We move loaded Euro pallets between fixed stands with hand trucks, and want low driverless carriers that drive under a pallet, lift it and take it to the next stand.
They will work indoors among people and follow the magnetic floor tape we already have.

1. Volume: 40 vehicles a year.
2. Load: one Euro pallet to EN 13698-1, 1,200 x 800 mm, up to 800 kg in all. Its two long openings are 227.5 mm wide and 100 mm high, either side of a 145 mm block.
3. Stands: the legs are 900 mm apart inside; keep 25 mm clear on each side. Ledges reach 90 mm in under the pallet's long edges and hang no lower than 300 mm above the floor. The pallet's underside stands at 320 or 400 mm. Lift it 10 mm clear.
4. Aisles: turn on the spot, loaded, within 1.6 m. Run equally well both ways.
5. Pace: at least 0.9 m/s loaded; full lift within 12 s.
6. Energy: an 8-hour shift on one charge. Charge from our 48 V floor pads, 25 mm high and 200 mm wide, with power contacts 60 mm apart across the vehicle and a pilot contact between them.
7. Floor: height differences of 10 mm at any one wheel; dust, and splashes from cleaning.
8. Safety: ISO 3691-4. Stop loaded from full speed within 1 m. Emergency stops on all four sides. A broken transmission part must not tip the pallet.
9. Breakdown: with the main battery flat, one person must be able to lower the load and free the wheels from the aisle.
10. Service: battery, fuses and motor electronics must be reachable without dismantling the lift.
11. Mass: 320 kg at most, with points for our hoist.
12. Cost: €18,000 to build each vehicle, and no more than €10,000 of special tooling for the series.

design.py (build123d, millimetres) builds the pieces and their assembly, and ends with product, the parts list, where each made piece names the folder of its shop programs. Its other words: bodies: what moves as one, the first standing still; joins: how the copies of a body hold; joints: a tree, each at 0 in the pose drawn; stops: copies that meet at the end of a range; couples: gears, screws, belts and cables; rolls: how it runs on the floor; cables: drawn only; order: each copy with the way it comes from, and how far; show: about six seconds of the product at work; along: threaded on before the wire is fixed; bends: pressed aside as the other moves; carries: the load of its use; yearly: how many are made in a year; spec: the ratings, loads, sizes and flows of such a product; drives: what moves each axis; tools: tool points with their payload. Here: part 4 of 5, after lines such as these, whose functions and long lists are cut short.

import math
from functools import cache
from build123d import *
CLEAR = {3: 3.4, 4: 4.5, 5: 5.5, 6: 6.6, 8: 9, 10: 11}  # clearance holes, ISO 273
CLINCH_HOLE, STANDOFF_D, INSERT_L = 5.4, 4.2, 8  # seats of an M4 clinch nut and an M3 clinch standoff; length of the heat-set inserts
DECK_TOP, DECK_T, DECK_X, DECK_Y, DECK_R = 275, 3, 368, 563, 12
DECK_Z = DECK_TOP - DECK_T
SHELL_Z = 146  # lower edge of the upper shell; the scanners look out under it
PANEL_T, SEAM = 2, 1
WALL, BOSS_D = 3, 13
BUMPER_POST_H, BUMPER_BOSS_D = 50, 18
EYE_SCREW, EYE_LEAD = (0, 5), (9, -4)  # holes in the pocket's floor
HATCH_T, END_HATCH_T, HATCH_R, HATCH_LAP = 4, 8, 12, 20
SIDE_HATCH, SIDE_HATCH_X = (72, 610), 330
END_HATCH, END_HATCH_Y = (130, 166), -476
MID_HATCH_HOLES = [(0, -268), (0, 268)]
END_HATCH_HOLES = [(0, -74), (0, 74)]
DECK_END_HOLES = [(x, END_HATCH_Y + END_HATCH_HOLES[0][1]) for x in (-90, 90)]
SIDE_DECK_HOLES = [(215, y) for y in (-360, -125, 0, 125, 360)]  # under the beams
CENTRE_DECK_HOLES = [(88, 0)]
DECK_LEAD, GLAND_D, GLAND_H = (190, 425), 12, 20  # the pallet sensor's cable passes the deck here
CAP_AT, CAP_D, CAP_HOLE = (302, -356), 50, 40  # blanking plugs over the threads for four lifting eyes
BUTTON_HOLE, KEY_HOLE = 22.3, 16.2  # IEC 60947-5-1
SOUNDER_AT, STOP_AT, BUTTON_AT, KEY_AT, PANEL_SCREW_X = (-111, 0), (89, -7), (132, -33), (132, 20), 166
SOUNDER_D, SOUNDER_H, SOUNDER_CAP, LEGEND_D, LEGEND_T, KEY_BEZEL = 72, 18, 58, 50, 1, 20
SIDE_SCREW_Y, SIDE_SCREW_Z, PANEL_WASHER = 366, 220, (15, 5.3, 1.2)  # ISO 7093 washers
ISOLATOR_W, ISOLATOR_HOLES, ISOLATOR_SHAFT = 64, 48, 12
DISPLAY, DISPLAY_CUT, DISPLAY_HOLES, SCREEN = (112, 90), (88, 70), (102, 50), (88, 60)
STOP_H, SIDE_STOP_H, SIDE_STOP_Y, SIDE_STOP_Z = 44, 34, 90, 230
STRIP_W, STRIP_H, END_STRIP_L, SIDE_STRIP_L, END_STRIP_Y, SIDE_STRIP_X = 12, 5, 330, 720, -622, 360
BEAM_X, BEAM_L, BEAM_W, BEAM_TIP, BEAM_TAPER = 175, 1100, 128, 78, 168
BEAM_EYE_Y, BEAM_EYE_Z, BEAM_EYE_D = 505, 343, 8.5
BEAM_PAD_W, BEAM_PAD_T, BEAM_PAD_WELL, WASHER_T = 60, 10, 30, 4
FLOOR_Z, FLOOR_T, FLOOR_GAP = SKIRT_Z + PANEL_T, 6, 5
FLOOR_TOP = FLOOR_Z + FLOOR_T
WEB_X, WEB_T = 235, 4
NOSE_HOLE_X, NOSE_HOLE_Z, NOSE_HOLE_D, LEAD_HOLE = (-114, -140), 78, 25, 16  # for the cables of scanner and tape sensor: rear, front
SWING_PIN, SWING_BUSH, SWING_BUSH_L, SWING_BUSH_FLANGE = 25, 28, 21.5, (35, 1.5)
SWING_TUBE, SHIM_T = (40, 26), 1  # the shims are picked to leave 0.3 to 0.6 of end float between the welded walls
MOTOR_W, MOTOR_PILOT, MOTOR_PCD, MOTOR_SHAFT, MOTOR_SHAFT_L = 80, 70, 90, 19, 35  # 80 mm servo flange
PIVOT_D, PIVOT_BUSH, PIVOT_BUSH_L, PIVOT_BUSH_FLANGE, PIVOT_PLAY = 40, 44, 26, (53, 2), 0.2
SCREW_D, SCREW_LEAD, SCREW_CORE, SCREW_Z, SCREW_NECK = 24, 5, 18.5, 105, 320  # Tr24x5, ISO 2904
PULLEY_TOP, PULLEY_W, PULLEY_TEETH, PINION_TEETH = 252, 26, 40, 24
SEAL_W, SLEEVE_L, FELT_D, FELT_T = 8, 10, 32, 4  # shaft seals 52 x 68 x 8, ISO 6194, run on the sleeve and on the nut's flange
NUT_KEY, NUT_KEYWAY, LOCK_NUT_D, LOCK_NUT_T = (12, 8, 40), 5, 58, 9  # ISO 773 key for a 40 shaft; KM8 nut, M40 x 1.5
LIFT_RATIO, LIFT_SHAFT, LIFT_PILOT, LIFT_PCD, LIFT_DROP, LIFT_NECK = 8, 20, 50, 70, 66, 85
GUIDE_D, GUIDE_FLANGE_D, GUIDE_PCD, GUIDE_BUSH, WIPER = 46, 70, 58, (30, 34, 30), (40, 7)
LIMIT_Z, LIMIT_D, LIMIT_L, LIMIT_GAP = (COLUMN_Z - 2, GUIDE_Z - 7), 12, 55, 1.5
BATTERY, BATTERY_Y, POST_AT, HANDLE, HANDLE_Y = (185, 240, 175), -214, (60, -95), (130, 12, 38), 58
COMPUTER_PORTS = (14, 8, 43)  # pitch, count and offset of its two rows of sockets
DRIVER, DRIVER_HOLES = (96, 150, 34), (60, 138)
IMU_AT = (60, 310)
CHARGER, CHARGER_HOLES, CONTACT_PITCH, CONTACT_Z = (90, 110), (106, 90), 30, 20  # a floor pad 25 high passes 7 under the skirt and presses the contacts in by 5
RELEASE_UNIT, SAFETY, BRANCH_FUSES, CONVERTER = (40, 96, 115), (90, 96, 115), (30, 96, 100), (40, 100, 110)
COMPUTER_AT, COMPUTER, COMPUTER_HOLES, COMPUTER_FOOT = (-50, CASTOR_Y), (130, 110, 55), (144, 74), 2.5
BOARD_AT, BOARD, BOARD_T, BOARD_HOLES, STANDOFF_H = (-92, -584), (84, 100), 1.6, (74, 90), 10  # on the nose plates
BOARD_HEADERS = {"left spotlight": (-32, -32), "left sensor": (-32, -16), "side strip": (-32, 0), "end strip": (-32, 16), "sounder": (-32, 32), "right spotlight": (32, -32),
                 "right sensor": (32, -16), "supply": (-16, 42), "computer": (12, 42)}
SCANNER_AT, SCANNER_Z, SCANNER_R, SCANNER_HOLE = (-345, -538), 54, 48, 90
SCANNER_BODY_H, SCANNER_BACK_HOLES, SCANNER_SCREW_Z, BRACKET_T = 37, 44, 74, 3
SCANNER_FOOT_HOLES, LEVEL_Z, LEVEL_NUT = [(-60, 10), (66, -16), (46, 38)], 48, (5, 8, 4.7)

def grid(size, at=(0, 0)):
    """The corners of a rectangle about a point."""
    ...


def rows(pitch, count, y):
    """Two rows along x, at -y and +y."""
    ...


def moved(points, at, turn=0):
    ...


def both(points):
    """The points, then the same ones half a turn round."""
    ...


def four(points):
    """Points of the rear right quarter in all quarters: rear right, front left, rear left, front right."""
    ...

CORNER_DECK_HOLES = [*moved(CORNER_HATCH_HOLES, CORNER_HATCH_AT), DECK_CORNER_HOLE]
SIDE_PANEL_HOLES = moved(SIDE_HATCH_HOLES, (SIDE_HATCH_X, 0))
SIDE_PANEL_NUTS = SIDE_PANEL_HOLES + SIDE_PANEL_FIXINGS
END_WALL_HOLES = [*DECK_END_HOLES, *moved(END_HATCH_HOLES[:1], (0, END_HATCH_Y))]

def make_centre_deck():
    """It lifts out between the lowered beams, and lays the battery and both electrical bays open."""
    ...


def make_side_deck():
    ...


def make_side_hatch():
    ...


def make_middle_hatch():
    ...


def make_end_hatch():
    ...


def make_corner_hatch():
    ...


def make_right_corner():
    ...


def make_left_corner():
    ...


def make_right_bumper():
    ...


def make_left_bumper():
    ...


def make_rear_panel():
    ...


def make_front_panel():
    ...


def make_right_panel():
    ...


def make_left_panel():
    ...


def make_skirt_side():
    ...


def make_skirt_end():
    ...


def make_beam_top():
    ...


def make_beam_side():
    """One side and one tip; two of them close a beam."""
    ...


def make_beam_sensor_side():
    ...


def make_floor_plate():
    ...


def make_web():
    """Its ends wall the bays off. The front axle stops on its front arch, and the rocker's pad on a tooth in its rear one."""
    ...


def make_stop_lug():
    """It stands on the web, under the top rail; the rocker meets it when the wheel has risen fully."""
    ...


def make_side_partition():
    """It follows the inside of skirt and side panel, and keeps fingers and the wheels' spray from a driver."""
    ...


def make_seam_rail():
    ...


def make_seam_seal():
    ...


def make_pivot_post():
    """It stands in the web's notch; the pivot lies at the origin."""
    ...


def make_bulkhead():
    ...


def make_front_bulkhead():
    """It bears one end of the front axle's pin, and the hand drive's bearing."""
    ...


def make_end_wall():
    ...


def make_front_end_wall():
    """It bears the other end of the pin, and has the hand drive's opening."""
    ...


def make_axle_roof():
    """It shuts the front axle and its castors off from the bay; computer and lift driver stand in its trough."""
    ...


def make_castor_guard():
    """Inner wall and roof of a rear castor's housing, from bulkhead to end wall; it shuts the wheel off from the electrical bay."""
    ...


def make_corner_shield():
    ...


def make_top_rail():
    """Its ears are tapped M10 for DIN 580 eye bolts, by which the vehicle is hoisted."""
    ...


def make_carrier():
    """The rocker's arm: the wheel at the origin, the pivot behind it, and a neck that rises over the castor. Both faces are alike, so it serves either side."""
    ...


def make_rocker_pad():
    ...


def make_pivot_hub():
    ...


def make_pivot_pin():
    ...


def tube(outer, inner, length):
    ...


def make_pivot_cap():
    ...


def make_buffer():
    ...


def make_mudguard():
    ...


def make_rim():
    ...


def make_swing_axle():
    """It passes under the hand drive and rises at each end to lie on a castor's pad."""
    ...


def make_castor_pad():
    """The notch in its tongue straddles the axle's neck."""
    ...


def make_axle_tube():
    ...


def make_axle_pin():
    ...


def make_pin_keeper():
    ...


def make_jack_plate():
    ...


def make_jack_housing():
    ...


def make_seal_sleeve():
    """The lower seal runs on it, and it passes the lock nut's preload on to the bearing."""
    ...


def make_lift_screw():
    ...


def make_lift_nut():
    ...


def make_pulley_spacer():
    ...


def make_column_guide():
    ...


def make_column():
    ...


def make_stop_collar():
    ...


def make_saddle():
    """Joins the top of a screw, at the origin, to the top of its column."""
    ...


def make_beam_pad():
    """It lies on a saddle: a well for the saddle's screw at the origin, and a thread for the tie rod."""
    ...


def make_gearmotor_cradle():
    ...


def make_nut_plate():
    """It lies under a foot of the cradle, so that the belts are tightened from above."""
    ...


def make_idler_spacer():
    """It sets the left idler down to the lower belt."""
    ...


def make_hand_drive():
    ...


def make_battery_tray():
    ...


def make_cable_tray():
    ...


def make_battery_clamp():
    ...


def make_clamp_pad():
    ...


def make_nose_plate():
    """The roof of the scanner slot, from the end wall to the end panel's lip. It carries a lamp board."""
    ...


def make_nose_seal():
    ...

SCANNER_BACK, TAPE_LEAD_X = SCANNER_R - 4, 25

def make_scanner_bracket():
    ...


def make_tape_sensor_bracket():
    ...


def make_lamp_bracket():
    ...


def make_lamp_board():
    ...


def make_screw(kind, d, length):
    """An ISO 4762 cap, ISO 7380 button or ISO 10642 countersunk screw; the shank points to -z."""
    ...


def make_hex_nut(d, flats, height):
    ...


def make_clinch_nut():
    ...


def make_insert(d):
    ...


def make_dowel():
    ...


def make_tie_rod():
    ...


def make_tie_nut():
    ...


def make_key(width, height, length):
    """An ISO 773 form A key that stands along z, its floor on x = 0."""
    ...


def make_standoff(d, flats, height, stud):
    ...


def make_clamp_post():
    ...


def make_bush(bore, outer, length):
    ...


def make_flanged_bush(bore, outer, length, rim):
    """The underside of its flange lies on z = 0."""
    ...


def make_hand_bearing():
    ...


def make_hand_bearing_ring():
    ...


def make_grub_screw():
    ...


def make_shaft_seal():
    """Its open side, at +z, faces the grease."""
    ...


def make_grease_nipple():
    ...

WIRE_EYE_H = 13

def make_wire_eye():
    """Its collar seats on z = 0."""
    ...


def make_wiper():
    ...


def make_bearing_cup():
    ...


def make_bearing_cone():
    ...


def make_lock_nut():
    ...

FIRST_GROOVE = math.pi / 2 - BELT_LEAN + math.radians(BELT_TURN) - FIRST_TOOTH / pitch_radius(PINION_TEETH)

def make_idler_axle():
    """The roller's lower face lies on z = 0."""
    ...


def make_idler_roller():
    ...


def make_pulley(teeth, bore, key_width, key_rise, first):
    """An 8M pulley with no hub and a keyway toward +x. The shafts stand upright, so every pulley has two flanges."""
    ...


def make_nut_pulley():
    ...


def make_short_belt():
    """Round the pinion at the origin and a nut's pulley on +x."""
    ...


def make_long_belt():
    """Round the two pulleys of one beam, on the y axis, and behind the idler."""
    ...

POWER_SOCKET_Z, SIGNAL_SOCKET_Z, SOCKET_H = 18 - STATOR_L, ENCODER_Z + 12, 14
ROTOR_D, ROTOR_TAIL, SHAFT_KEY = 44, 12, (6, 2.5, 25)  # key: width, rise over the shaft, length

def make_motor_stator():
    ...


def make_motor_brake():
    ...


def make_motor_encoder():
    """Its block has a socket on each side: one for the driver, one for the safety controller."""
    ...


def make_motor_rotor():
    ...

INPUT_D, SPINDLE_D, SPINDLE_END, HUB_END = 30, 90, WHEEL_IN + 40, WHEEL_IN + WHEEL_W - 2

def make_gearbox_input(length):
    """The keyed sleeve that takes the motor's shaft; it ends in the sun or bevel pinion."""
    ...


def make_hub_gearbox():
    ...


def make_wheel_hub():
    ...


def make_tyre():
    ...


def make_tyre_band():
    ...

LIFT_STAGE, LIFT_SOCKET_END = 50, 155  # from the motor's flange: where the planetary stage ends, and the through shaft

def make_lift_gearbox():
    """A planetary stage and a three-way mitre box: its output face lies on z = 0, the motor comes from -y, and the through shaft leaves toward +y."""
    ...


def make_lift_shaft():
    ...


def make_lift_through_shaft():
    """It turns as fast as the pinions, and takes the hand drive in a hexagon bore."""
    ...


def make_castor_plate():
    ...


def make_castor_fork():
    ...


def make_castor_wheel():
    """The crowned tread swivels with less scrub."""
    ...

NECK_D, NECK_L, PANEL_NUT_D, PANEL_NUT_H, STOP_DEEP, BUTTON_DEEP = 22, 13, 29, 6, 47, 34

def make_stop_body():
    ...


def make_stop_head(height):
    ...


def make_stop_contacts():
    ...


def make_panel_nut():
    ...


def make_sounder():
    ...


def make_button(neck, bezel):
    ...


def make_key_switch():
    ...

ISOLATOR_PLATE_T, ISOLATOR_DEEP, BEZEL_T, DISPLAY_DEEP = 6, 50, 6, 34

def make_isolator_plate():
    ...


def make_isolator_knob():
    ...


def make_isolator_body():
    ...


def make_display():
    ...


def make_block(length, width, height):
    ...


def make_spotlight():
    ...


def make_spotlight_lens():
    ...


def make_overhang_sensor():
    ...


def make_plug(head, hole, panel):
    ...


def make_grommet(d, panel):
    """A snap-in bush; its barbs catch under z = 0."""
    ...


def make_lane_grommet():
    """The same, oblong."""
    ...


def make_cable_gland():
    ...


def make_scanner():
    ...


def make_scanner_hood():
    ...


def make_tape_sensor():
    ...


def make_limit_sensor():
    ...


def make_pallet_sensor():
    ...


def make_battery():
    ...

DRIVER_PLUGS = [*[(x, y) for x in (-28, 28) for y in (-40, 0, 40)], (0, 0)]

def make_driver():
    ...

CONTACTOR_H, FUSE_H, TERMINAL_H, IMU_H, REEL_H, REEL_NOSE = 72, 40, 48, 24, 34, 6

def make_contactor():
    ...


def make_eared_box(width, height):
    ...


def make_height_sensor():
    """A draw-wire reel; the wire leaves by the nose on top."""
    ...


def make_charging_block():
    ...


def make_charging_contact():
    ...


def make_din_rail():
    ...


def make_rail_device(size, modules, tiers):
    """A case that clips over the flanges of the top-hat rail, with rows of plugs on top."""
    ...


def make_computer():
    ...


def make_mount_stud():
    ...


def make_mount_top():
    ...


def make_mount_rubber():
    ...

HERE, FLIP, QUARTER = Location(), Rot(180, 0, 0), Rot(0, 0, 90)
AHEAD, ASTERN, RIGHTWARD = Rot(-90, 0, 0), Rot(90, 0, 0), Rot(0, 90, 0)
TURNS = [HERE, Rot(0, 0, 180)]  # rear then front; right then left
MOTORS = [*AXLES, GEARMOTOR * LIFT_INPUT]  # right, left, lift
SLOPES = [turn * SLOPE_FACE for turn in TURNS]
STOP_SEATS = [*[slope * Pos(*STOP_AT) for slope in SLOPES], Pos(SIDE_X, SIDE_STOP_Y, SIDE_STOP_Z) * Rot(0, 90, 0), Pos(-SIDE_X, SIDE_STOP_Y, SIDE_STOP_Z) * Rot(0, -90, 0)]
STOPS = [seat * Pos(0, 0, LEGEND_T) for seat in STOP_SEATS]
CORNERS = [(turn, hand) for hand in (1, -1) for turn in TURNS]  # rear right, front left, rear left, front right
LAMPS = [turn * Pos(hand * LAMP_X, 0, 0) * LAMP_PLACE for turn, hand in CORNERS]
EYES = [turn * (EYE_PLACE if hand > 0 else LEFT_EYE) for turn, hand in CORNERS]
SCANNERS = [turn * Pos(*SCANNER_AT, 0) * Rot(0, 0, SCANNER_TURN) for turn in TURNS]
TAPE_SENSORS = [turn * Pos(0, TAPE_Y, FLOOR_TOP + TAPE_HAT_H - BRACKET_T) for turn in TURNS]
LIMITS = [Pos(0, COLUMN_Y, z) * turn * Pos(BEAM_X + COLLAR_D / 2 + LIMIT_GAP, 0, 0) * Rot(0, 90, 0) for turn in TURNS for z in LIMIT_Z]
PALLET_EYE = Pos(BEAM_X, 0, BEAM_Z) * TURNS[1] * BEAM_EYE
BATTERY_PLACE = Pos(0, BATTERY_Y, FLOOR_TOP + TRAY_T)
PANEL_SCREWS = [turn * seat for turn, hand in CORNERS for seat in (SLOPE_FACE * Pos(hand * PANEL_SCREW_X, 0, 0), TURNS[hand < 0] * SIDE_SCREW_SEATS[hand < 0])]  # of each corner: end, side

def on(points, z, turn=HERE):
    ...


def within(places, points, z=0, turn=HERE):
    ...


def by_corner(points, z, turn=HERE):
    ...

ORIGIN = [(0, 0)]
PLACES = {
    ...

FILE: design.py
    "Clinch nut": on(both(SIDE_PANEL_NUTS), DECK_Z - PANEL_T, FLIP),
    "Side light strip": within(TURNS, [(SIDE_STRIP_X, 0)], SHELL_Z - STRIP_H, Rot(0, 0, 90)),
    "End light strip": within(TURNS, [(0, END_STRIP_Y)], SHELL_Z - STRIP_H),
    "Side hatch": within(TURNS, [(SIDE_HATCH_X, 0)], DECK_TOP),
    "Hatch screw": by_corner(CORNER_DECK_HOLES[:3], DECK_TOP + HATCH_T) + on(both(SIDE_PANEL_HOLES), DECK_TOP + HATCH_T),
    "Middle hatch screw": on(MID_HATCH_HOLES, DECK_TOP + HATCH_T),
    "Middle hatch": on(ORIGIN, DECK_TOP),
    "End hatch": within(TURNS, [(0, END_HATCH_Y)], DECK_TOP),
    "Antenna": within(TURNS, [(0, END_HATCH_Y)], DECK_TOP - 6),
    "End hatch screw": within(TURNS, moved(END_HATCH_HOLES[1:], (0, END_HATCH_Y)), DECK_TOP + END_HATCH_T),
    "End wall screw": within(TURNS, END_WALL_HOLES[2:], DECK_TOP + END_HATCH_T),
    "Side deck screw": on(both(SIDE_DECK_HOLES), DECK_TOP),
    "Centre deck screw": on(both(CENTRE_DECK_HOLES + DECK_END_HOLES), DECK_TOP),
    "Blanking plug": on(four([CAP_AT]), DECK_TOP),
    "Rear panel": TURNS[:1],
    "Front panel": TURNS[1:],
    "Panel washer": PANEL_SCREWS,
    "Panel screw": within(PANEL_SCREWS, ORIGIN, PANEL_WASHER[2]),
    "Stop legend": STOP_SEATS,
    **dict.fromkeys(("Stop body", "Stop head", "Stop contacts"), STOPS[:2]),
    **dict.fromkeys(("Side stop body", "Side stop head", "Side stop contacts"), STOPS[2:]),
    "Panel nut": within(STOP_SEATS, ORIGIN, -PANEL_T - PANEL_NUT_H) + within(SLOPES, [SOUNDER_AT, BUTTON_AT], -PANEL_T - PANEL_NUT_H),
    "Sounder": within(SLOPES, [SOUNDER_AT]),
    "Reset button": within(SLOPES, [BUTTON_AT]),
    "Key switch": within(SLOPES[1:], [KEY_AT]),
    "Key switch nut": within(SLOPES[1:], [KEY_AT], -PANEL_T - 3),
    **dict.fromkeys(("Isolator body", "Isolator plate", "Isolator knob"), SLOPES[:1]),
    "Isolator screw": within(SLOPES[:1], grid((ISOLATOR_HOLES, ISOLATOR_HOLES)), ISOLATOR_PLATE_T),
    "Display": SLOPES[1:],
    "Display glass": within(SLOPES[1:], ORIGIN, BEZEL_T - 1.5),
    "Display screw": within(SLOPES[1:], grid(DISPLAY_HOLES), -PANEL_T, FLIP),
}

SCREWS = {  # all but those of covers and hatches go in with medium-strength thread locker, as the tie rods do
    "Castor screw": ("ISO4762", 10, 16), "Motor screw": ("ISO4762", 5, 20), "Gearbox screw": ("ISO4762", 8, 25), "Rim screw": ("ISO4762", 6, 20),
    "Pivot pin screw": ("ISO4762", 8, 20), "Pivot hub screw": ("ISO4762", 8, 25), "Pivot cap screw": ("ISO4762", 10, 20), "Mudguard screw": ("ISO7380", 5, 8),
    "Rail screw": ("ISO10642", 8, 20), "Cover screw": ("ISO10642", 4, 10),
    "Housing screw": ("ISO4762", 6, 16), "Guide screw": ("ISO4762", 5, 16), "Lift gearbox screw": ("ISO7380", 6, 16), "Pinion screw": ("ISO7380", 6, 16),
    "Cradle screw": ("ISO10642", 6, 20), "Idler screw": ("ISO4762", 10, 25), "Saddle screw": ("ISO7380", 8, 16), "Clamp screw": ("ISO4762", 6, 12),
    "Foot screw": ("ISO4762", 5, 10), "Top-hat screw": ("ISO7380", 5, 8), "Driver screw": ("ISO4762", 5, 8), "Computer screw": ("ISO7380", 4, 6),
    "Board screw": ("ISO4762", 3, 6), "Scanner screw": ("ISO7380", 5, 10), "Scanner foot screw": ("ISO7380", 5, 25), "Tape sensor screw": ("ISO7380", 4, 10),
    "Tape bracket screw": ("ISO7380", 5, 10), "Skirt screw": ("ISO7380", 6, 10), "Bumper screw": ("ISO4762", 5, 12), "Overhang sensor screw": ("ISO7380", 4, 10),
    "Spotlight screw": ("ISO7380", 4, 8), "Lamp bracket screw": ("ISO7380", 4, 10), "Corner screw": ("ISO7380", 4, 10), "Hatch screw": ("ISO7380", 4, 12),
    "End hatch screw": ("ISO7380", 4, 16), "End wall screw": ("ISO7380", 4, 20), "Side deck screw": ("ISO7380", 4, 10), "Centre deck screw": ("ISO7380", 4, 10), "Panel screw": ("ISO7380", 5, 10),
    "Isolator screw": ("ISO7380", 4, 16), "Display screw": ("ISO7380", 3, 6), "Middle hatch screw": ("ISO7380", 4, 10), "Cable tray screw": ("ISO7380", 4, 6),
    "Keeper screw": ("ISO4762", 5, 10), "Hand bearing screw": ("ISO4762", 5, 10), "Long idler screw": ("ISO4762", 10, 50), "Nose plate screw": ("ISO7380", 4, 8),
}


def placed(name, piece=None):
    piece = piece or make_screw(*SCREWS[name])
    return [place * piece for place in PLACES[name]]


if __name__ == "__main__":
    assembly = Compound(children=[
        *placed("Floor plate", make_floor_plate()),  # Floor plate
        *placed("Bulkhead", make_bulkhead()),  # Bulkhead
        *placed("Front bulkhead", make_front_bulkhead()),  # Front bulkhead
        *placed("End wall", make_end_wall()),  # End wall
        *placed("Front end wall", make_front_end_wall()),  # Front end wall
        *placed("Axle roof", make_axle_roof()),  # Axle roof
        *placed("Web", make_web()),  # Web
        *placed("Pivot post", make_pivot_post()),  # Pivot post
        *placed("Castor guard", make_castor_guard()),  # Castor guard
        *placed("Top rail", make_top_rail()),  # Top rail
        *placed("Corner shield", make_corner_shield()),  # Corner shield
        *placed("Stop lug", make_stop_lug()),  # Stop lug
        *placed("Side partition", make_side_partition()),  # Side partition
        *placed("Seam rail", make_seam_rail()),  # Seam rail
        *placed("Seam seal", make_seam_seal()),  # Seam seal
        *placed("Dowel", make_dowel()),  # Dowel
        *placed("Swing axle", make_swing_axle()),  # Swing axle
        *placed("Castor pad", make_castor_pad()),  # Castor pad
        *placed("Axle tube", make_axle_tube()),  # Axle tube
        *placed("Axle bush", make_flanged_bush(SWING_PIN, SWING_BUSH, SWING_BUSH_L, SWING_BUSH_FLANGE)),  # Axle bush
        *placed("Axle shim", tube(SWING_BUSH_FLANGE[0], SWING_PIN, SHIM_T)),  # Axle shim
        *placed("Axle pin", make_axle_pin()),  # Axle pin
        *placed("Pin keeper", make_pin_keeper()),  # Pin keeper
        *placed("Keeper screw"),  # Keeper screw
        *placed("Castor plate", make_castor_plate()),  # Castor plate
        *placed("Castor fork", make_castor_fork()),  # Castor fork
        *placed("Castor wheel", make_castor_wheel()),  # Castor wheel
        *placed("Castor screw"),  # Castor screw
        *placed("Carrier", make_carrier()),  # Carrier
        *placed("Rocker pad", make_rocker_pad()),  # Rocker pad
        *placed("Hub gearbox", make_hub_gearbox()),  # Hub gearbox
        *placed("Hub gearbox input", make_gearbox_input(SPINDLE_END + 0.5)),  # Hub gearbox input
        *placed("Wheel hub", make_wheel_hub()),  # Wheel hub
        *placed("Rim", make_rim()),  # Rim
        *placed("Tyre", make_tyre()),  # Tyre
        *placed("Tyre band", make_tyre_band()),  # Tyre band
        *placed("Motor stator", make_motor_stator()),  # Motor stator
        *placed("Motor brake", make_motor_brake()),  # Motor brake
        *placed("Motor encoder", make_motor_encoder()),  # Motor encoder
        *placed("Motor rotor", make_motor_rotor()),  # Motor rotor
        *placed("Motor screw"),  # Motor screw
        *placed("Gearbox screw"),  # Gearbox screw
        *placed("Rim screw"),  # Rim screw
        *placed("Pivot pin", make_pivot_pin()),  # Pivot pin
        *placed("Pivot pin screw"),  # Pivot pin screw
        *placed("Pivot hub", make_pivot_hub()),  # Pivot hub
        *placed("Pivot hub screw"),  # Pivot hub screw
        *placed("Pivot bush", make_flanged_bush(PIVOT_D, PIVOT_BUSH, PIVOT_BUSH_L, PIVOT_BUSH_FLANGE)),  # Pivot bush
        *placed("Pivot cap", make_pivot_cap()),  # Pivot cap
        *placed("Pivot cap screw"),  # Pivot cap screw
        *placed("Buffer", make_buffer()),  # Buffer
        *placed("Mudguard", make_mudguard()),  # Mudguard
        *placed("Mudguard screw"),  # Mudguard screw
        *placed("Rail screw"),  # Rail screw
        *placed("Jack plate", make_jack_plate()),  # Jack plate
        *placed("Jack housing", make_jack_housing()),  # Jack housing
        *placed("Lift nut", make_lift_nut()),  # Lift nut
        *placed("Lift screw", make_lift_screw()),  # Lift screw
        *placed("Bearing cup", make_bearing_cup()),  # Bearing cup
        *placed("Bearing cone", make_bearing_cone()),  # Bearing cone
        *placed("Jack seal", make_shaft_seal()),  # Jack seal
        *placed("Seal sleeve", make_seal_sleeve()),  # Seal sleeve
        *placed("Thread wiper", tube(FELT_D - 0.1, SCREW_D - 0.4, FELT_T)),  # Thread wiper
        *placed("Grease nipple", make_grease_nipple()),  # Grease nipple
        *placed("Wire eye", make_wire_eye()),  # Wire eye
        *placed("Height sensor", make_height_sensor()),  # Height sensor
        *placed("Housing screw"),  # Housing screw
        *placed("Nut key", make_key(*NUT_KEY)),  # Nut key
        *placed("Nut pulley", make_nut_pulley()),  # Nut pulley
        *placed("Pulley spacer", make_pulley_spacer()),  # Pulley spacer
        *placed("Lock nut", make_lock_nut()),  # Lock nut
        *placed("Column guide", make_column_guide()),  # Column guide
        *placed("Column bush", make_bush(*GUIDE_BUSH)),  # Column bush
        *placed("Wiper", make_wiper()),  # Wiper
        *placed("Guide screw"),  # Guide screw
        *placed("Gearmotor cradle", make_gearmotor_cradle()),  # Gearmotor cradle
        *placed("Lift gearbox", make_lift_gearbox()),  # Lift gearbox
        *placed("Lift gearbox shaft", make_lift_shaft()),  # Lift gearbox shaft
        *placed("Lift gearbox input", make_gearbox_input(LIFT_STAGE)),  # Lift gearbox input
        *placed("Lift gearbox through shaft", make_lift_through_shaft()),  # Lift gearbox through shaft
        *placed("Lift gearbox screw"),  # Lift gearbox screw
        *placed("Pinion", make_pulley(PINION_TEETH, LIFT_SHAFT, SHAFT_KEY[0], SHAFT_KEY[1] + 0.3, FIRST_GROOVE)),  # Pinion
        *placed("Hand drive", make_hand_drive()),  # Hand drive
        *placed("Hand bearing", make_hand_bearing()),  # Hand bearing
        *placed("Hand bearing ring", make_hand_bearing_ring()),  # Hand bearing ring
        *placed("Hand bearing screw"),  # Hand bearing screw
        *placed("Grub screw", make_grub_screw()),  # Grub screw
        *placed("Hand drive plug", make_plug(NOSE_HOLE_D + 5, NOSE_HOLE_D, WEB_T)),  # Hand drive plug
        *placed("Pinion washer", tube(30, CLEAR[6], 2)),  # Pinion washer
        *placed("Pinion screw"),  # Pinion screw
        *placed("Nut plate", make_nut_plate()),  # Nut plate
        *placed("Cradle screw"),  # Cradle screw
        *placed("Short belt", make_short_belt()),  # Short belt
        *placed("Long belt", make_long_belt()),  # Long belt
        *placed("Idler axle", make_idler_axle()),  # Idler axle
        *placed("Idler roller", make_idler_roller()),  # Idler roller
        *placed("Idler washer", tube(20, 10.5, 2)),  # Idler washer
        *placed("Idler screw"),  # Idler screw
        *placed("Idler spacer", make_idler_spacer()),  # Idler spacer
        *placed("Long idler screw"),  # Long idler screw
        *placed("Column", make_column()),  # Column
        *placed("Stop collar", make_stop_collar()),  # Stop collar
        *placed("Tie rod", make_tie_rod()),  # Tie rod
        *placed("Tie nut", make_tie_nut()),  # Tie nut
        *placed("Saddle", make_saddle()),  # Saddle
        *placed("Saddle washer", tube(25, 8.4, WASHER_T)),  # Saddle washer
        *placed("Saddle screw"),  # Saddle screw
        *placed("Beam top", make_beam_top()),  # Beam top

        *placed("Beam pad", make_beam_pad()),  # Beam pad
        *placed("Beam side", make_beam_side()),  # Beam side
        *placed("Beam sensor side", make_beam_sensor_side()),  # Beam sensor side
        *placed("Pallet sensor", make_pallet_sensor()),  # Pallet sensor
        *placed("Pallet sensor nut", make_hex_nut(8, 13, 4)),  # Pallet sensor nut
        *placed("Limit sensor", make_limit_sensor()),  # Limit sensor
        *placed("Limit sensor nut", make_hex_nut(LIMIT_D, 18, 6)),  # Limit sensor nut
        *placed("Cable tray", make_cable_tray()),  # Cable tray
        *placed("Cable tray screw"),  # Cable tray screw
        *placed("Battery tray", make_battery_tray()),  # Battery tray
        *placed("Battery", make_battery()),  # Battery
        *placed("Clamp post", make_clamp_post()),  # Clamp post
        *placed("Battery clamp", make_battery_clamp()),  # Battery clamp
        *placed("Clamp pad", make_clamp_pad()),  # Clamp pad
        *placed("Clamp screw"),  # Clamp screw
        *placed("Servo driver", make_driver()),  # Servo driver
        *placed("Driver screw"),  # Driver screw
        *placed("Contactor", make_contactor()),  # Contactor
        *placed("Main fuse", make_eared_box(34, FUSE_H)),  # Main fuse
        *placed("Power terminals", make_eared_box(60, TERMINAL_H)),  # Power terminals
        *placed("Inertial sensor", make_eared_box(36, IMU_H)),  # Inertial sensor
        *placed("Brake release unit", make_rail_device(RELEASE_UNIT, 1, 4)),  # Brake release unit
        *placed("Branch fuses", make_rail_device(BRANCH_FUSES, 1, 2)),  # Branch fuses
        *placed("Charging block", make_charging_block()),  # Charging block
        *placed("Charging contact", make_charging_contact()),  # Charging contact
        *placed("Foot screw"),  # Foot screw
        *placed("Top-hat rail", make_din_rail()),  # Top-hat rail
        *placed("Safety controller", make_rail_device(SAFETY, 3, 3)),  # Safety controller
        *placed("Converter", make_rail_device(CONVERTER, 1, 2)),  # Converter
        *placed("Top-hat screw"),  # Top-hat screw
        *placed("Mount stud", make_mount_stud()),  # Mount stud
        *placed("Mount rubber", make_mount_rubber()),  # Mount rubber
        *placed("Mount top", make_mount_top()),  # Mount top
        *placed("Computer", make_computer()),  # Computer
        *placed("Computer screw"),  # Computer screw
        *placed("Nose plate", make_nose_plate()),  # Nose plate
        *placed("Nose seal", make_nose_seal()),  # Nose seal
        *placed("Nose plate screw"),  # Nose plate screw
        *placed("Standoff", tube(STANDOFF_D, 3, STANDOFF_H)),  # Standoff
        *placed("Lamp board", make_lamp_board()),  # Lamp board
        *placed("Board screw"),  # Board screw
        *placed("Wall grommet", make_grommet(NOSE_HOLE_D, WEB_T)),  # Wall grommet
        *placed("Lane grommet", make_lane_grommet()),  # Lane grommet
        *placed("Lead grommet", make_grommet(LEAD_HOLE, WALL)),  # Lead grommet
        *placed("Cable gland", make_cable_gland()),  # Cable gland
        *placed("Gland nut", make_hex_nut(GLAND_D, 17, 5)),  # Gland nut
        *placed("Scanner bracket", make_scanner_bracket()),  # Scanner bracket
        *placed("Scanner", make_scanner()),  # Scanner
        *placed("Scanner hood", make_scanner_hood()),  # Scanner hood
        *placed("Scanner screw"),  # Scanner screw
        *placed("Levelling nut", make_hex_nut(*LEVEL_NUT)),  # Levelling nut
        *placed("Scanner foot screw"),  # Scanner foot screw
        *placed("Tape sensor bracket", make_tape_sensor_bracket()),  # Tape sensor bracket
        *placed("Tape sensor", make_tape_sensor()),  # Tape sensor
        *placed("Tape sensor screw"),  # Tape sensor screw
        *placed("Tape bracket screw"),  # Tape bracket screw
        *placed("Skirt side", make_skirt_side()),  # Skirt side
        *placed("Skirt end", make_skirt_end()),  # Skirt end
        *placed("Right bumper", make_right_bumper()),  # Right bumper
        *placed("Left bumper", make_left_bumper()),  # Left bumper
        *placed("Right corner", make_right_corner()),  # Right corner
        *placed("Left corner", make_left_corner()),  # Left corner
        *placed("Skirt screw"),  # Skirt screw
        *placed("Bumper post", make_standoff(5, 8, BUMPER_POST_H, FLOOR_T)),  # Bumper post
        *placed("Bumper screw"),  # Bumper screw
        *placed("Side deck", make_side_deck()),  # Side deck
        *placed("Centre deck", make_centre_deck()),  # Centre deck
        *placed("Deck nut", make_clinch_nut()),  # Deck nut
        *placed("Top insert", make_insert(4)),  # Top insert
        *placed("Lamp insert", make_insert(4)),  # Lamp insert
        *placed("Lug insert", make_insert(5)),  # Lug insert
        *placed("Overhang sensor", make_overhang_sensor()),  # Overhang sensor
        *placed("Overhang sensor screw"),  # Overhang sensor screw
        *placed("Lamp bracket", make_lamp_bracket()),  # Lamp bracket
        *placed("Spotlight", make_spotlight()),  # Spotlight
        *placed("Spotlight lens", make_spotlight_lens()),  # Spotlight lens
        *placed("Spotlight screw"),  # Spotlight screw
        *placed("Lamp bracket screw"),  # Lamp bracket screw
        *placed("Corner hatch", make_corner_hatch()),  # Corner hatch
        *placed("Corner screw"),  # Corner screw
        *placed("Cover screw"),  # Cover screw
        *placed("Right panel", make_right_panel()),  # Right panel
        *placed("Left panel", make_left_panel()),  # Left panel
        *placed("Clinch nut", make_clinch_nut()),  # Clinch nut
        *placed("Side light strip", make_block(SIDE_STRIP_L, STRIP_W, STRIP_H)),  # Side light strip
        *placed("End light strip", make_block(END_STRIP_L, STRIP_W, STRIP_H)),  # End light strip
        *placed("Side hatch", make_side_hatch()),  # Side hatch
        *placed("Hatch screw"),  # Hatch screw
        *placed("Middle hatch screw"),  # Middle hatch screw
        *placed("Middle hatch", make_middle_hatch()),  # Middle hatch
        *placed("End hatch", make_end_hatch()),  # End hatch
        *placed("Antenna", make_block(70, 50, 6)),  # Antenna
        *placed("End hatch screw"),  # End hatch screw
        *placed("End wall screw"),  # End wall screw
        *placed("Side deck screw"),  # Side deck screw
        *placed("Centre deck screw"),  # Centre deck screw
        *placed("Blanking plug", make_plug(CAP_D, CAP_HOLE, DECK_T)),  # Blanking plug
        *placed("Rear panel", make_rear_panel()),  # Rear panel
        *placed("Front panel", make_front_panel()),  # Front panel
        *placed("Panel washer", tube(*PANEL_WASHER)),  # Panel washer
        *placed("Panel screw"),  # Panel screw
        *placed("Stop legend", tube(LEGEND_D, BUTTON_HOLE, LEGEND_T)),  # Stop legend
        *placed("Stop body", make_stop_body()),  # Stop body
        *placed("Stop head", make_stop_head(STOP_H)),  # Stop head
        *placed("Stop contacts", make_stop_contacts()),  # Stop contacts
        *placed("Side stop body", make_stop_body()),  # Side stop body
        *placed("Side stop head", make_stop_head(SIDE_STOP_H)),  # Side stop head
        *placed("Side stop contacts", make_stop_contacts()),  # Side stop contacts
        *placed("Panel nut", make_panel_nut()),  # Panel nut
        *placed("Sounder", make_sounder()),  # Sounder
        *placed("Reset button", make_button(NECK_D, 28)),  # Reset button
        *placed("Key switch", make_key_switch()),  # Key switch
        *placed("Key switch nut", make_hex_nut(16, 19, 3)),  # Key switch nut
        *placed("Isolator body", make_isolator_body()),  # Isolator body
        *placed("Isolator plate", make_isolator_plate()),  # Isolator plate
        *placed("Isolator knob", make_isolator_knob()),  # Isolator knob
        *placed("Isolator screw"),  # Isolator screw
        *placed("Display", make_display()),  # Display
        *placed("Display glass", make_block(*SCREEN, 1)),  # Display glass
        *placed("Display screw"),  # Display screw
    ])


# ---------------------------------------------------------------- Cables
# A socket's z axis is the way its cable leaves.


def sockets(name, points, z, turn=HERE):
    """For each copy of a piece, its sockets."""
    return [within([place], points, z, turn) for place in PLACES[name]]


def tiers(name, size, across, count):
    """The sockets on top of a device on the rail, row by row from the rear."""
    points = [((i - (across - 1) / 2) * size[0] / across, (j / (count - 1) - 0.5) * (size[1] - 24)) for j in range(count) for i in range(across)]
    return sockets(name, points, size[2] + 8)[0]


PLUS, MINUS = sockets("Battery", [(POST_AT[0], POST_AT[1] - 15), (-POST_AT[0], POST_AT[1] - 15)], BATTERY[2] + 9, ASTERN)[0]
CHARGE_PORT, COLLECTOR = BATTERY_PLACE * Pos(22, -POST_AT[1], BATTERY[2] + 9) * RIGHTWARD, Pos(0, CHARGER[1] / 2, FLOOR_TOP + 12) * AHEAD
FUSE, TERMINAL = sockets("Main fuse", rows(26, 2, 9), FUSE_H)[0], sockets("Power terminals", rows(14, 3, 20), TERMINAL_H)[0]
SWITCH = sockets("Isolator body", [(-22, 0), (-8, 0), (8, 0), (22, 0), (-22, 18)], -ISOLATOR_DEEP, FLIP)[0]
STUD, COIL = sockets("Contactor", [(-12, 0), (12, 0)], CONTACTOR_H), within(PLACES["Contactor"], [(0, 16)], CONTACTOR_H - 12)
DRIVE = sockets("Servo driver", DRIVER_PLUGS, DRIVER[2] + 8)
WINDING, ENCODER, SAFE_ENCODER = [[motor * Pos(0, MOTOR_W / 2 + 7, z) * Rot(0, side * hand * 90, 0) * Pos(0, 0, reach) for motor, hand in zip(MOTORS, (1, -1, -1))]
                                  for side, reach, z in ((1, 12, POWER_SOCKET_Z), (1, 10, SIGNAL_SOCKET_Z), (-1, 10, SIGNAL_SOCKET_Z))]
SAFE, SUPPLY = tiers("Safety controller", SAFETY, 9, 3), tiers("Converter", CONVERTER, 2, 2)
RELEASE, BRANCH = tiers("Brake release unit", RELEASE_UNIT, 4, 4), tiers("Branch fuses", BRANCH_FUSES, 3, 2)
PORT = sockets("Computer", rows(*COMPUTER_PORTS), COMPUTER[2] + 4)[0]
HEADER = [dict(zip(BOARD_HEADERS, spots)) for spots in sockets("Lamp board", BOARD_HEADERS.values(), BOARD_T)]
STOP_LEAD, STOP_LOOP = [within(STOPS, [(0, y)], -STOP_DEEP, FLIP) for y in (0, 10)]
SPOT_LEAD, SOUNDER_LEAD = within(LAMPS, ORIGIN, 0, FLIP), within(PLACES["Sounder"], ORIGIN, -BUTTON_DEEP, FLIP)
RESET_LEAD, HOLD_LEAD = [within(PLACES["Reset button"], [(x, 0)], -BUTTON_DEEP, FLIP) for x in (4, -4)]
KEY_LEAD, BATTERY_DATA = within(PLACES["Key switch"], both([(3, 0)]), -BUTTON_DEEP, FLIP), BATTERY_PLACE * Pos(0, POST_AT[1] - 15, BATTERY[2] + 9) * ASTERN
HEIGHT_LEAD = within(PLACES["Height sensor"], [(16, 0)], REEL_H)
WIRE_EYES, WIRE_OUTLETS = within(PLACES["Wire eye"], ORIGIN, WIRE_EYE_H), within(PLACES["Height sensor"], ORIGIN, REEL_H + REEL_NOSE)
DISPLAY_LEAD, PALLET_LEAD = SLOPES[1] * Pos(0, 0, -DISPLAY_DEEP) * FLIP, PALLET_EYE * Pos(0, 0, -30) * FLIP
EYE_LEADS = [eye * Pos(hand * EYE_LEAD[0], EYE_LEAD[1], 0) * FLIP for eye, (_, hand) in zip(EYES, CORNERS)]
SIDE_STRIP_LEAD = within(PLACES["Side light strip"], [(SIDE_STRIP_L / 2, 0)], STRIP_H / 2, RIGHTWARD)
END_STRIP_LEAD = within(PLACES["End light strip"], [(20 - END_STRIP_L / 2, STRIP_W / 2)], STRIP_H / 2, AHEAD)
SCANNER_LEAD, TAPE_LEAD = within(SCANNERS, [(SCANNER_R + 15, 12)], SCANNER_SCREW_Z, RIGHTWARD), within(TAPE_SENSORS, [(TAPE_LEAD_X, 0)])
LIMIT_LEAD, ANTENNA_LEAD, IMU_LEAD = within(LIMITS, ORIGIN, LIMIT_L), within(PLACES["Antenna"], ORIGIN, 0, FLIP), Pos(*IMU_AT, FLOOR_TOP + IMU_H)
RED, SOOT, ORANGE, GREEN, VIOLET, YELLOW, SLATE = [f"{colour} rubber" for colour in ("#c0201c", "black", "#e07818", "#2c9048", "#7040a0", "#e0c020", "#70747a")]
SPIRAL_Y, SPIRAL_TURNS, SPIRAL_PITCH = 455, 11, 4.3
BEND = 3.6  # radius, in diameters


def cable(d, finish, start, end, *corners, body="frame", riding=0):
    """From socket to socket, bent at each corner; so many points at its start ride on a moving body."""
    path = [start.position, *[Vector(corner) for corner in corners], end.position]
    ways = [(b - a).normalized() for a, b in zip(path, path[1:])]
    points = [(path[0], ways[0])]
    for corner, a, b in zip(path[1:], ways, ways[1:]):
        half = math.radians(a.get_angle(b)) / 2
        reach, rise = BEND * d * math.tan(half), BEND * d * (1 / math.cos(half) - 1)
        points += [(corner - a * reach, a), (corner + (b - a).normalized() * rise, (a + b).normalized()), (corner + b * reach, b)]
    points.append((path[-1], ways[-1]))
    return {"d": d, "finish": finish, "through": [[body if k < riding else "frame", [round(v, 2) for v in at], [round(v, 3) for v in along]] for k, (at, along) in enumerate(points)]}


def spiral_lead(d, finish, start, end, *corners):
    """Under the right beam a spiral takes the stroke, and a gland in the deck holds its tail."""
    x, radius, quarters = DECK_LEAD[0], DECK_LEAD[0] - BEAM_X, 4 * SPIRAL_TURNS
    foot, way_out = BEAM_EYE_Z - SPIRAL_TURNS * SPIRAL_PITCH, start.z_axis.direction
    head = cable(d, finish, start, Pos(x, SPIRAL_Y, BEAM_EYE_Z), start.position + way_out * (x - start.position.X) / way_out.X, body="right beam", riding=5)
    tail = cable(d, finish, Pos(x, SPIRAL_Y, foot), end, (*DECK_LEAD, foot), *corners)
    coil = []
    for k in range(1, quarters):
        c, s = ((1, 0), (0, -1), (-1, 0), (0, 1))[k % 4]
        coil.append(["right beam" if k < quarters / 2 else "frame", [BEAM_X + radius * c, SPIRAL_Y + radius * s, round(BEAM_EYE_Z - SPIRAL_PITCH * k / 4, 2)], [s, -c, 0]])
    return {**head, "through": head["through"] + coil + tail["through"]}


# Rails
#   48 V traction: battery 50 Ah, 100 A peak -> 63 A fuse -> main switch -> two contactors in series -> terminals, all 10 mm2; then a 30 A fuse and 2 x 4 mm2 to each of three drivers.
#   48 V control: battery -> 10 A fuse -> second pole of the main switch -> converter.
#   Charging, 30 A, 2 x 4 mm2 and a pilot core: collector -> the battery's fused port, which is dead until the pilot contact finds a charger.
#   24 V, 10 A: converter -> 2 x 1.5 mm2 -> the branch fuses beside it: 5 A and 1 mm2 to the safety controller (with scanners, encoders, coils, brakes and lift sensors, 3.6 A),
#   3 A and 0.5 mm2 to the computer (with display and sensors, 1.2 A), 2 A and 0.33 mm2 to the 3 A header of each lamp board (1.1 A), and 1 A to the brake release unit's charger (0.2 A).
#   A shift of 30% loaded, 30% empty and 40% waiting, with 20 lifts an hour, takes 250 W: 8 hours on 85% of 2.4 kWh.
# Motors, 20 A rated, 46 A for seconds at peak torque: right wheel on driver 1, left wheel on driver 2, lift on driver 3; orange cable, 3 x 2.5 mm2 and two cores for the brake.
#   Each driver (30 A, 60 A peak) switches its motor's brake and reads the first output of its encoder (green cable); a yellow cable brings it safe torque off and the brake's supply.
# Safety controller, two channels each:
#   Three safety encoders (yellow cables): their second, separate sine and cosine output comes straight here and passes through no driver.
#   Two scanners (black): the drivers ramp down at 1 m/s2 under the speed monitor, and the brakes close at standstill; the contactors stay on.
#   Four stop buttons (yellow): the same ramp, then torque off, brakes on and both contactor coils off (stop category 1). The brakes stop a moving vehicle only if the ramp or the supply fails.
#   Two reset buttons (yellow), taken on their falling edge, with their lamps; the key (yellow), automatic or manual.
#   Four limit sensors (black) mark the last 5 mm of each front column, which the lift creeps through.
#   Two height sensors (black) follow the rear screws, each at the far end of its two belts: 2 mm between them, or against the lift's encoder, stops the lift.
#   The lift lowers only with both scanners' fields clear. For its first millimetre it has the rated torque, 29 N m at the nuts against 15 to break away under 800 kg;
#   then the limit is the running torque just measured and 0.3 N m more at the motor. Away from a stand a loaded lift stops 30 mm up, where the pallet clears the hatches.
# Brake release (grey cables): the unit's own battery -> auxiliary contact of the main switch -> third contacts of all four stop buttons, in series -> second contact of either
#   reset button, held down -> the key, which picks both wheel brakes or the lift's brake, never all three. Letting go, any stop button or the main switch closes the brakes.
#   In both of these positions of the key the safety controller keeps the torque off.
# Computer: CAN (violet) to the drivers, battery, inertial sensor and tape sensors; inputs for pallet sensor and overhang sensors; outputs to the lamp boards,
#   which switch spotlights, light strips and sounders. There is no fan.
CABLES = [
    # battery, fuses, main switch, contactors, drivers, charging
    cable(7, RED, PLUS, FUSE[3], (60, -375, 226), (85, -375, 181), (85, -475, 181)),
    cable(7, RED, FUSE[2], SWITCH[2], (85, -501, 94), (85, -524, 110), (85, -524, 194), (8, -524, 194), (8, -565, 185)),
    cable(7, RED, SWITCH[1], STUD[1][0], (-8, -562, 181), (-25, -539, 192), (-70, -500, 192)),
    cable(7, RED, STUD[1][1], STUD[0][1], (-70, -476, 138), (-18, -476, 138)),
    cable(7, RED, STUD[0][0], TERMINAL[0], (-18, -500, 138), (60, -500, 138), (60, -502, 111)),
    cable(7, SOOT, MINUS, TERMINAL[4], (-60, -488, 226), (20, -488, 226)),
    cable(9, SOOT, TERMINAL[2], DRIVE[0][6], (60, -474, 185), (222, -474, 185), (222, 292, 185), (222, 292, 119), (222, 226, 119), (314, 226, 119), (314, 226, 200)),
    cable(9, SOOT, TERMINAL[5], DRIVE[1][6], (20, -474, 191), (-224, -474, 191), (-224, 301, 191), (-225, 301, 125), (-225, 226, 125), (-314, 226, 125), (-314, 226, 200)),
    cable(9, SOOT, TERMINAL[1], DRIVE[2][3], (60, -488, 186), (60, -365, 186), (212, -365, 186), (212, 362, 186), (212, 397, 216), (85, 397, 216)),
    cable(9, SOOT, COLLECTOR, CHARGE_PORT, (0, 88, 52), (55, 88, 90), (55, -74, 226), (55, -119, 226)),
    # motors with their brakes, and encoders: right, left, lift
    cable(9, ORANGE, WINDING[0], DRIVE[0][2], (173, 101, 147), (206, 116, 115), (206, 198, 115), (314, 198, 115), (314, 198, 228), (314, 266, 228), body="right carrier", riding=1),
    cable(9, ORANGE, WINDING[1], DRIVE[1][2], (-173, 94, 147), (-202, 110, 116), (-202, 197, 116), (-314, 197, 116), (-314, 197, 191), (-314, 186, 228), body="left carrier", riding=1),
    cable(9, ORANGE, WINDING[2], DRIVE[2][0], (46, -10, 172), (46, 308, 172), (29, 324, 216), (29, 397, 216)),
    cable(6, GREEN, ENCODER[0], DRIVE[0][4], (109, 83, 147), (147, 83, 123), (147, 201, 123), (304, 201, 123), (304, 226, 172), body="right carrier", riding=1),
    cable(6, GREEN, ENCODER[1], DRIVE[1][5], (-109, 196, 147), (-135, 196, 126), (-304, 196, 126), (-304, 186, 172), body="left carrier", riding=1),
    cable(6, GREEN, ENCODER[2], DRIVE[2][4], (132, -74, 172), (204, -74, 176), (204, 338, 176), (204, 338, 220), (204, 437, 220), (85, 437, 220)),
    cable(5, YELLOW, SAFE_ENCODER[0], SAFE[25], (109, -182, 147), (109, -182, 197), (109, -358, 197), (35, -358, 197), (14, -363, 197), body="right carrier", riding=1),
    cable(5, YELLOW, SAFE_ENCODER[1], SAFE[18], (-109, -362, 147), (-103, -362, 182), (-56, -363, 182), body="left carrier", riding=1),
    cable(5, YELLOW, SAFE_ENCODER[2], SAFE[19], (-86, -74, 172), (-106, -74, 187), (-106, -363, 187), (-46, -363, 187)),
    # 24 V: fuse, second pole of the main switch, converter, branch fuses, consumers
    cable(4, RED, FUSE[1], SWITCH[3], (103, -475, 95), (103, -525, 95), (103, -525, 200), (22, -525, 200), (22, -569, 189)),
    cable(4, RED, SWITCH[0], SUPPLY[0], (-22, -569, 189), (-16, -555, 193), (72, -437, 193)),
    cable(4, SOOT, SUPPLY[1], TERMINAL[3], (92, -437, 173), (45, -479, 173), (45, -479, 107), (20, -502, 107)),
    cable(6, SLATE, SUPPLY[3], BRANCH[3], (92, -361, 181), (35, -363, 181)),
    cable(5, SLATE, BRANCH[0], SAFE[15], (35, -435, 183), (4, -399, 183)),
    cable(5, SLATE, BRANCH[4], PORT[0], (45, -363, 170), (66, -374, 170), (194, -374, 170), (194, -374, 209), (229, -328, 209), (229, -328, 172), (229, 329, 172), (201, 329, 234), (201, 388, 234),
          (-7, 388, 234)),
    cable(5, SLATE, BRANCH[1], HEADER[0]["supply"], (45, -435, 198), (-50, -568, 198)),
    cable(5, SLATE, BRANCH[5], HEADER[1]["supply"], (55, -363, 166), (55, -353, 177), (55, -353, 204), (207, -353, 204), (207, -289, 204), (205, -279, 182), (205, 332, 182), (206, 332, 225),
          (206, 525, 225), (50, 525, 225), (50, 568, 225)),
    cable(4, SLATE, BRANCH[2], RELEASE[7], (55, -435, 158), (55, -411, 178), (-67, -411, 178)),
    # brake release: main switch, stop buttons, hold-to-run buttons, key, report to the safety controller, the three brakes
    cable(4, SLATE, SWITCH[4], RELEASE[3], (-22, -547, 192), (-67, -547, 192), (-67, -483, 192), (-67, -474, 178), (-67, -435, 178)),
    cable(4, SLATE, STOP_LOOP[0], RELEASE[6], (89, -573, 199), (93, -566, 193), (93, -411, 193), (-77, -411, 193)),
    cable(4, SLATE, STOP_LOOP[1], RELEASE[9], (-89, 571, 196), (-89, 525, 196), (-89, 525, 232), (-222, 525, 232), (-222, 290, 232), (-194, 290, 174), (-194, -286, 174), (-194, -286, 214),
          (-224, -286, 214), (-224, -387, 214), (-87, -387, 214)),
    cable(4, SLATE, STOP_LOOP[2], RELEASE[11], (267, 100, 230), (251, 114, 230), (251, 114, 136), (187, 114, 136), (187, 114, 180), (194, 92, 180), (194, -293, 180), (194, -293, 233),
          (224, -293, 233), (224, -353, 233), (-67, -353, 233), (-67, -387, 233)),
    cable(4, SLATE, STOP_LOOP[3], RELEASE[14], (-261, 100, 230), (-245, 114, 230), (-245, 114, 132), (-187, 114, 132), (-187, 114, 179), (-194, 97, 179), (-194, -285, 179), (-214, -285, 209),
          (-214, -353, 209), (-77, -353, 209), (-77, -353, 185), (-77, -363, 176)),
    cable(4, SLATE, HOLD_LEAD[0], RELEASE[5], (128, -600, 174), (128, -540, 174), (-87, -540, 174), (-87, -540, 204), (-87, -411, 204)),
    cable(4, SLATE, HOLD_LEAD[1], RELEASE[13], (-128, 603, 178), (-128, 571, 193), (-128, 352, 193), (-210, 352, 193), (-210, 336, 182), (-210, -332, 182), (-210, -368, 184), (-87, -368, 184),
          (-87, -363, 167)),
    cable(4, SLATE, KEY_LEAD[0], RELEASE[8], (-135, 565, 214), (-135, 512, 214), (-218, 512, 203), (-218, 350, 203), (-217, 336, 195), (-212, 308, 195), (-212, -266, 195), (-224, -286, 209),
          (-224, -387, 209), (-185, -387, 209), (-150, -387, 178), (-97, -387, 178)),
    cable(4, SLATE, RELEASE[15], SAFE[9], (-67, -363, 178), (-56, -399, 178)),
    cable(4, SLATE, RELEASE[10], DRIVE[0][0], (-77, -387, 181), (-71, -392, 193), (217, -392, 193), (217, 178, 193), (186, 178, 193), (186, 178, 128), (186, 208, 128), (296, 208, 128),
          (296, 186, 228)),
    cable(4, SLATE, RELEASE[4], DRIVE[1][1], (-97, -411, 192), (-97, -352, 192), (-206, -352, 192), (-206, -318, 169), (-206, 290, 169), (-206, 290, 118), (-206, 249, 118), (-286, 249, 118),
          (-286, 249, 200), (-306, 226, 228)),
    cable(4, SLATE, RELEASE[12], DRIVE[2][5], (-97, -363, 178), (-97, -318, 178), (-149, -318, 178), (-149, -287, 178), (-214, -287, 178), (-214, 324, 178), (-214, 352, 187), (52, 352, 187),
          (52, 448, 187), (85, 477, 205)),
    # safety: drivers, contactor coils, stop buttons, reset buttons, key, scanners, lift limits, heights
    cable(5, YELLOW, SAFE[17], DRIVE[0][3], (24, -399, 196), (226, -399, 196), (226, -342, 227), (226, -319, 193), (226, 195, 193), (187, 195, 193), (187, 195, 122), (279, 195, 122), (300, 186, 122),
          (300, 186, 172)),
    cable(5, YELLOW, SAFE[20], DRIVE[1][4], (-36, -363, 186), (-57, -372, 186), (-215, -372, 186), (-215, -336, 186), (-213, -324, 173), (-213, 291, 173), (-213, 291, 129), (-213, 220, 129),
          (-300, 220, 129), (-300, 226, 172)),
    cable(5, YELLOW, SAFE[24], DRIVE[2][6], (4, -363, 202), (192, -363, 202), (229, -334, 202), (229, -334, 165), (229, 334, 165), (229, 334, 202), (57, 437, 202)),
    cable(4, YELLOW, COIL[0], SAFE[2], (-34, -488, 178), (-36, -435, 178)),
    cable(4, YELLOW, COIL[1], SAFE[1], (-86, -488, 182), (-46, -435, 182)),
    cable(4, YELLOW, STOP_LEAD[0], SAFE[8], (89, -576, 187), (89, -561, 194), (89, -435, 194), (24, -435, 194)),
    cable(4, YELLOW, STOP_LEAD[1], SAFE[10], (-89, 575, 186), (-108, 548, 201), (-108, 352, 201), (-206, 352, 201), (-206, 329, 174), (-206, -321, 174), (-206, -338, 196), (-198, -349, 196),
          (-198, -399, 196), (-46, -399, 196)),
    cable(4, YELLOW, STOP_LEAD[2], SAFE[14], (246, 90, 230), (246, 122, 230), (246, 122, 135), (168, 122, 135), (168, 122, 181), (198, 122, 181), (198, -286, 181), (198, -286, 214), (203, -303, 214),
          (203, -399, 214), (-6, -399, 214)),
    cable(4, YELLOW, STOP_LEAD[3], SAFE[13], (-245, 90, 230), (-245, 122, 230), (-245, 122, 134), (-168, 122, 134), (-168, 122, 178), (-198, 122, 178), (-198, -273, 178), (-198, -288, 199),
          (-212, -288, 217), (-212, -359, 217), (-16, -359, 217), (-16, -399, 217)),
    cable(4, YELLOW, RESET_LEAD[0], SAFE[7], (136, -603, 178), (136, -551, 203), (14, -435, 203)),
    cable(4, YELLOW, RESET_LEAD[1], SAFE[22], (-136, 605, 180), (-136, 523, 197), (-218, 523, 197), (-218, 348, 197), (-218, 338, 180), (-218, -301, 180), (-218, -301, 210), (-218, -363, 210),
          (-16, -363, 210)),
    cable(4, YELLOW, KEY_LEAD[1], SAFE[6], (-129, 565, 214), (-129, 506, 214), (-218, 506, 209), (-218, 350, 209), (-217, 336, 201), (-212, 308, 201), (-212, 292, 201), (-217, 280, 201),
          (-217, 264, 195), (-217, -260, 195), (-224, -282, 200), (-224, -400, 200), (-224, -435, 210), (4, -435, 210)),
    cable(6, SOOT, SCANNER_LEAD[0], SAFE[0], (-285, -581, 74), (-109, -581, 74), (-109, -435, 74), (-109, -435, 186), (-56, -435, 186)),
    cable(6, SOOT, SCANNER_LEAD[1], SAFE[26], (285, 581, 74), (138, 581, 74), (138, 504, 74), (138, 504, 187), (220, 504, 187), (220, 339, 187), (220, 322, 170), (204, 306, 170), (204, -296, 170),
          (204, -309, 194), (204, -363, 194), (24, -363, 194)),
    cable(4, SOOT, LIMIT_LEAD[0], SAFE[23], (269, 315, 60), (269, 249, 111), (215, 249, 111), (215, 290, 111), (215, 290, 179), (215, -279, 179), (202, -291, 179), (202, -305, 209), (204, -363, 209),
          (-6, -363, 209)),
    cable(4, SOOT, LIMIT_LEAD[1], SAFE[16], (269, 315, 223), (269, 315, 122), (269, 243, 122), (204, 243, 135), (204, 292, 135), (204, 292, 165), (204, -304, 165), (204, -310, 187), (204, -353, 187),
          (63, -353, 187), (14, -399, 187)),
    cable(4, SOOT, LIMIT_LEAD[2], SAFE[11], (-269, 315, 60), (-269, 242, 60), (-269, 242, 111), (-218, 242, 111), (-218, 290, 111), (-218, 290, 174), (-218, -326, 174), (-214, -326, 204),
          (-214, -399, 204), (-36, -399, 204)),
    cable(4, SOOT, LIMIT_LEAD[3], SAFE[12], (-269, 315, 223), (-269, 315, 149), (-269, 244, 149), (-269, 244, 118), (-198, 244, 118), (-198, 290, 118), (-198, 290, 174), (-198, -300, 174),
          (-202, -300, 234), (-202, -399, 234), (-26, -399, 234)),
    cable(4, SOOT, HEIGHT_LEAD[0], SAFE[3], (-175, -209, 89), (-112, -302, 89), (-112, -411, 89), (-112, -411, 178), (-26, -435, 178)),
    cable(4, SOOT, HEIGHT_LEAD[1], SAFE[5], (175, -209, 89), (119, -209, 89), (119, -409, 89), (119, -409, 169), (21, -409, 169), (-6, -435, 186)),
    *[cable(1, "steel", eye, reel, body=f"{side} beam", riding=1) for side, eye, reel in zip(("left", "right"), WIRE_EYES, WIRE_OUTLETS)],  # the reels pay these wires out
    # computer: safety controller, CAN chain, battery, tape sensors, boards, display, antennas, pallet sensor
    cable(5, GREEN, SAFE[21], PORT[9], (-26, -363, 204), (-204, -363, 204), (-204, -302, 204), (-204, -288, 181), (-204, 301, 181), (-204, 301, 235), (-204, 363, 235), (-93, 363, 235),
          (-93, 402, 235)),
    cable(5, VIOLET, PORT[3], DRIVE[2][1], (-7, 430, 234), (29, 437, 234)),
    cable(5, VIOLET, DRIVE[2][2], DRIVE[1][3], (29, 477, 218), (-223, 479, 218), (-223, 312, 218), (-223, 312, 113), (-222, 246, 113), (-300, 247, 113), (-300, 266, 172)),
    cable(5, VIOLET, DRIVE[1][0], DRIVE[0][5], (-304, 266, 228), (-304, 248, 209), (-304, 248, 105), (-177, 248, 105), (-177, 290, 105), (177, 290, 105), (177, 248, 105), (300, 248, 105),
          (300, 266, 172)),
    cable(5, VIOLET, DRIVE[0][1], IMU_LEAD, (300, 226, 228), (300, 248, 211), (300, 248, 127), (153, 248, 127), (153, 310, 127), (60, 310, 127)),
    cable(4, VIOLET, BATTERY_DATA, PORT[10], (0, -340, 226), (-10, -353, 219), (-209, -353, 219), (-209, -310, 203), (-202, -310, 190), (-202, -310, 171), (-202, 336, 171), (-202, 336, 230),
          (-202, 416, 230), (-93, 416, 230)),
    cable(4, VIOLET, TAPE_LEAD[0], PORT[12], (25, -575, 85), (25, -537, 85), (-119, -537, 85), (-119, -467, 85), (-119, -467, 218), (-218, -467, 218), (-218, -294, 218), (-217, -294, 187),
          (-217, 297, 187), (-217, 297, 232), (-217, 444, 232), (-93, 444, 232)),
    cable(4, VIOLET, TAPE_LEAD[1], PORT[5], (-25, 575, 86), (138, 575, 86), (138, 509, 86), (138, 509, 230), (138, 458, 230), (-7, 458, 230)),
    cable(6, SLATE, HEADER[0]["computer"], PORT[8], (-50, -596, 199), (-50, -524, 199), (-211, -524, 199), (-211, -348, 199), (-211, -335, 189), (-211, 344, 189), (-211, 344, 238), (-211, 388, 238),
          (-93, 388, 238)),
    cable(6, SLATE, HEADER[1]["computer"], PORT[7], (50, 596, 238), (50, 486, 238), (-7, 486, 238)),
    cable(6, SOOT, DISPLAY_LEAD, PORT[6], (0, 577, 197), (-7, 545, 197), (-7, 545, 241), (-7, 472, 241)),
    cable(3, SOOT, ANTENNA_LEAD[0], PORT[11], (0, -476, 238), (-204, -476, 238), (-204, -307, 238), (-230, -307, 238), (-230, -307, 193), (-230, 335, 193), (-205, 335, 227), (-205, 430, 227),
          (-93, 430, 227)),
    cable(3, SOOT, ANTENNA_LEAD[1], PORT[4], (0, 476, 234), (-7, 444, 234)),
    spiral_lead(4, SOOT, PALLET_LEAD, PORT[2], (190, 425, 233), (10, 425, 233), (-7, 416, 233)),
    # rear lamp board
    cable(4, SOOT, SPOT_LEAD[0], HEADER[0]["right spotlight"], (246, -586, 191), (246, -562, 202), (-45, -562, 202), (-45, -616, 202), (-124, -616, 202)),
    cable(4, SOOT, SPOT_LEAD[2], HEADER[0]["left spotlight"], (-246, -586, 191), (-246, -562, 202), (-124, -562, 202), (-124, -552, 185)),
    cable(4, SLATE, EYE_LEADS[0], HEADER[0]["right sensor"], (277, -625, 209), (277, -564, 209), (142, -564, 209), (142, -616, 177), (-108, -616, 177)),
    cable(4, SLATE, EYE_LEADS[2], HEADER[0]["left sensor"], (-277, -625, 206), (-277, -566, 206), (-124, -566, 206), (-108, -552, 206)),
    cable(3, SLATE, SIDE_STRIP_LEAD[1], HEADER[0]["side strip"], (-360, -497, 144), (-360, -559, 209), (-105, -559, 209), (-92, -552, 209)),
    cable(3, SLATE, END_STRIP_LEAD[0], HEADER[0]["end strip"], (-145, -588, 143), (-158, -572, 143), (-158, -572, 173), (-76, -552, 173)),
    cable(4, SLATE, SOUNDER_LEAD[0], HEADER[0]["sounder"], (-111, -578, 198), (-60, -552, 198)),
    # front lamp board
    cable(4, SOOT, SPOT_LEAD[1], HEADER[1]["right spotlight"], (-246, 586, 191), (-246, 563, 203), (124, 563, 203), (124, 616, 203)),
    cable(4, SOOT, SPOT_LEAD[3], HEADER[1]["left spotlight"], (246, 586, 191), (246, 562, 202), (124, 562, 202), (124, 552, 185)),
    cable(4, SLATE, EYE_LEADS[1], HEADER[1]["right sensor"], (-277, 625, 209), (-277, 563, 209), (61, 563, 209), (108, 616, 209)),
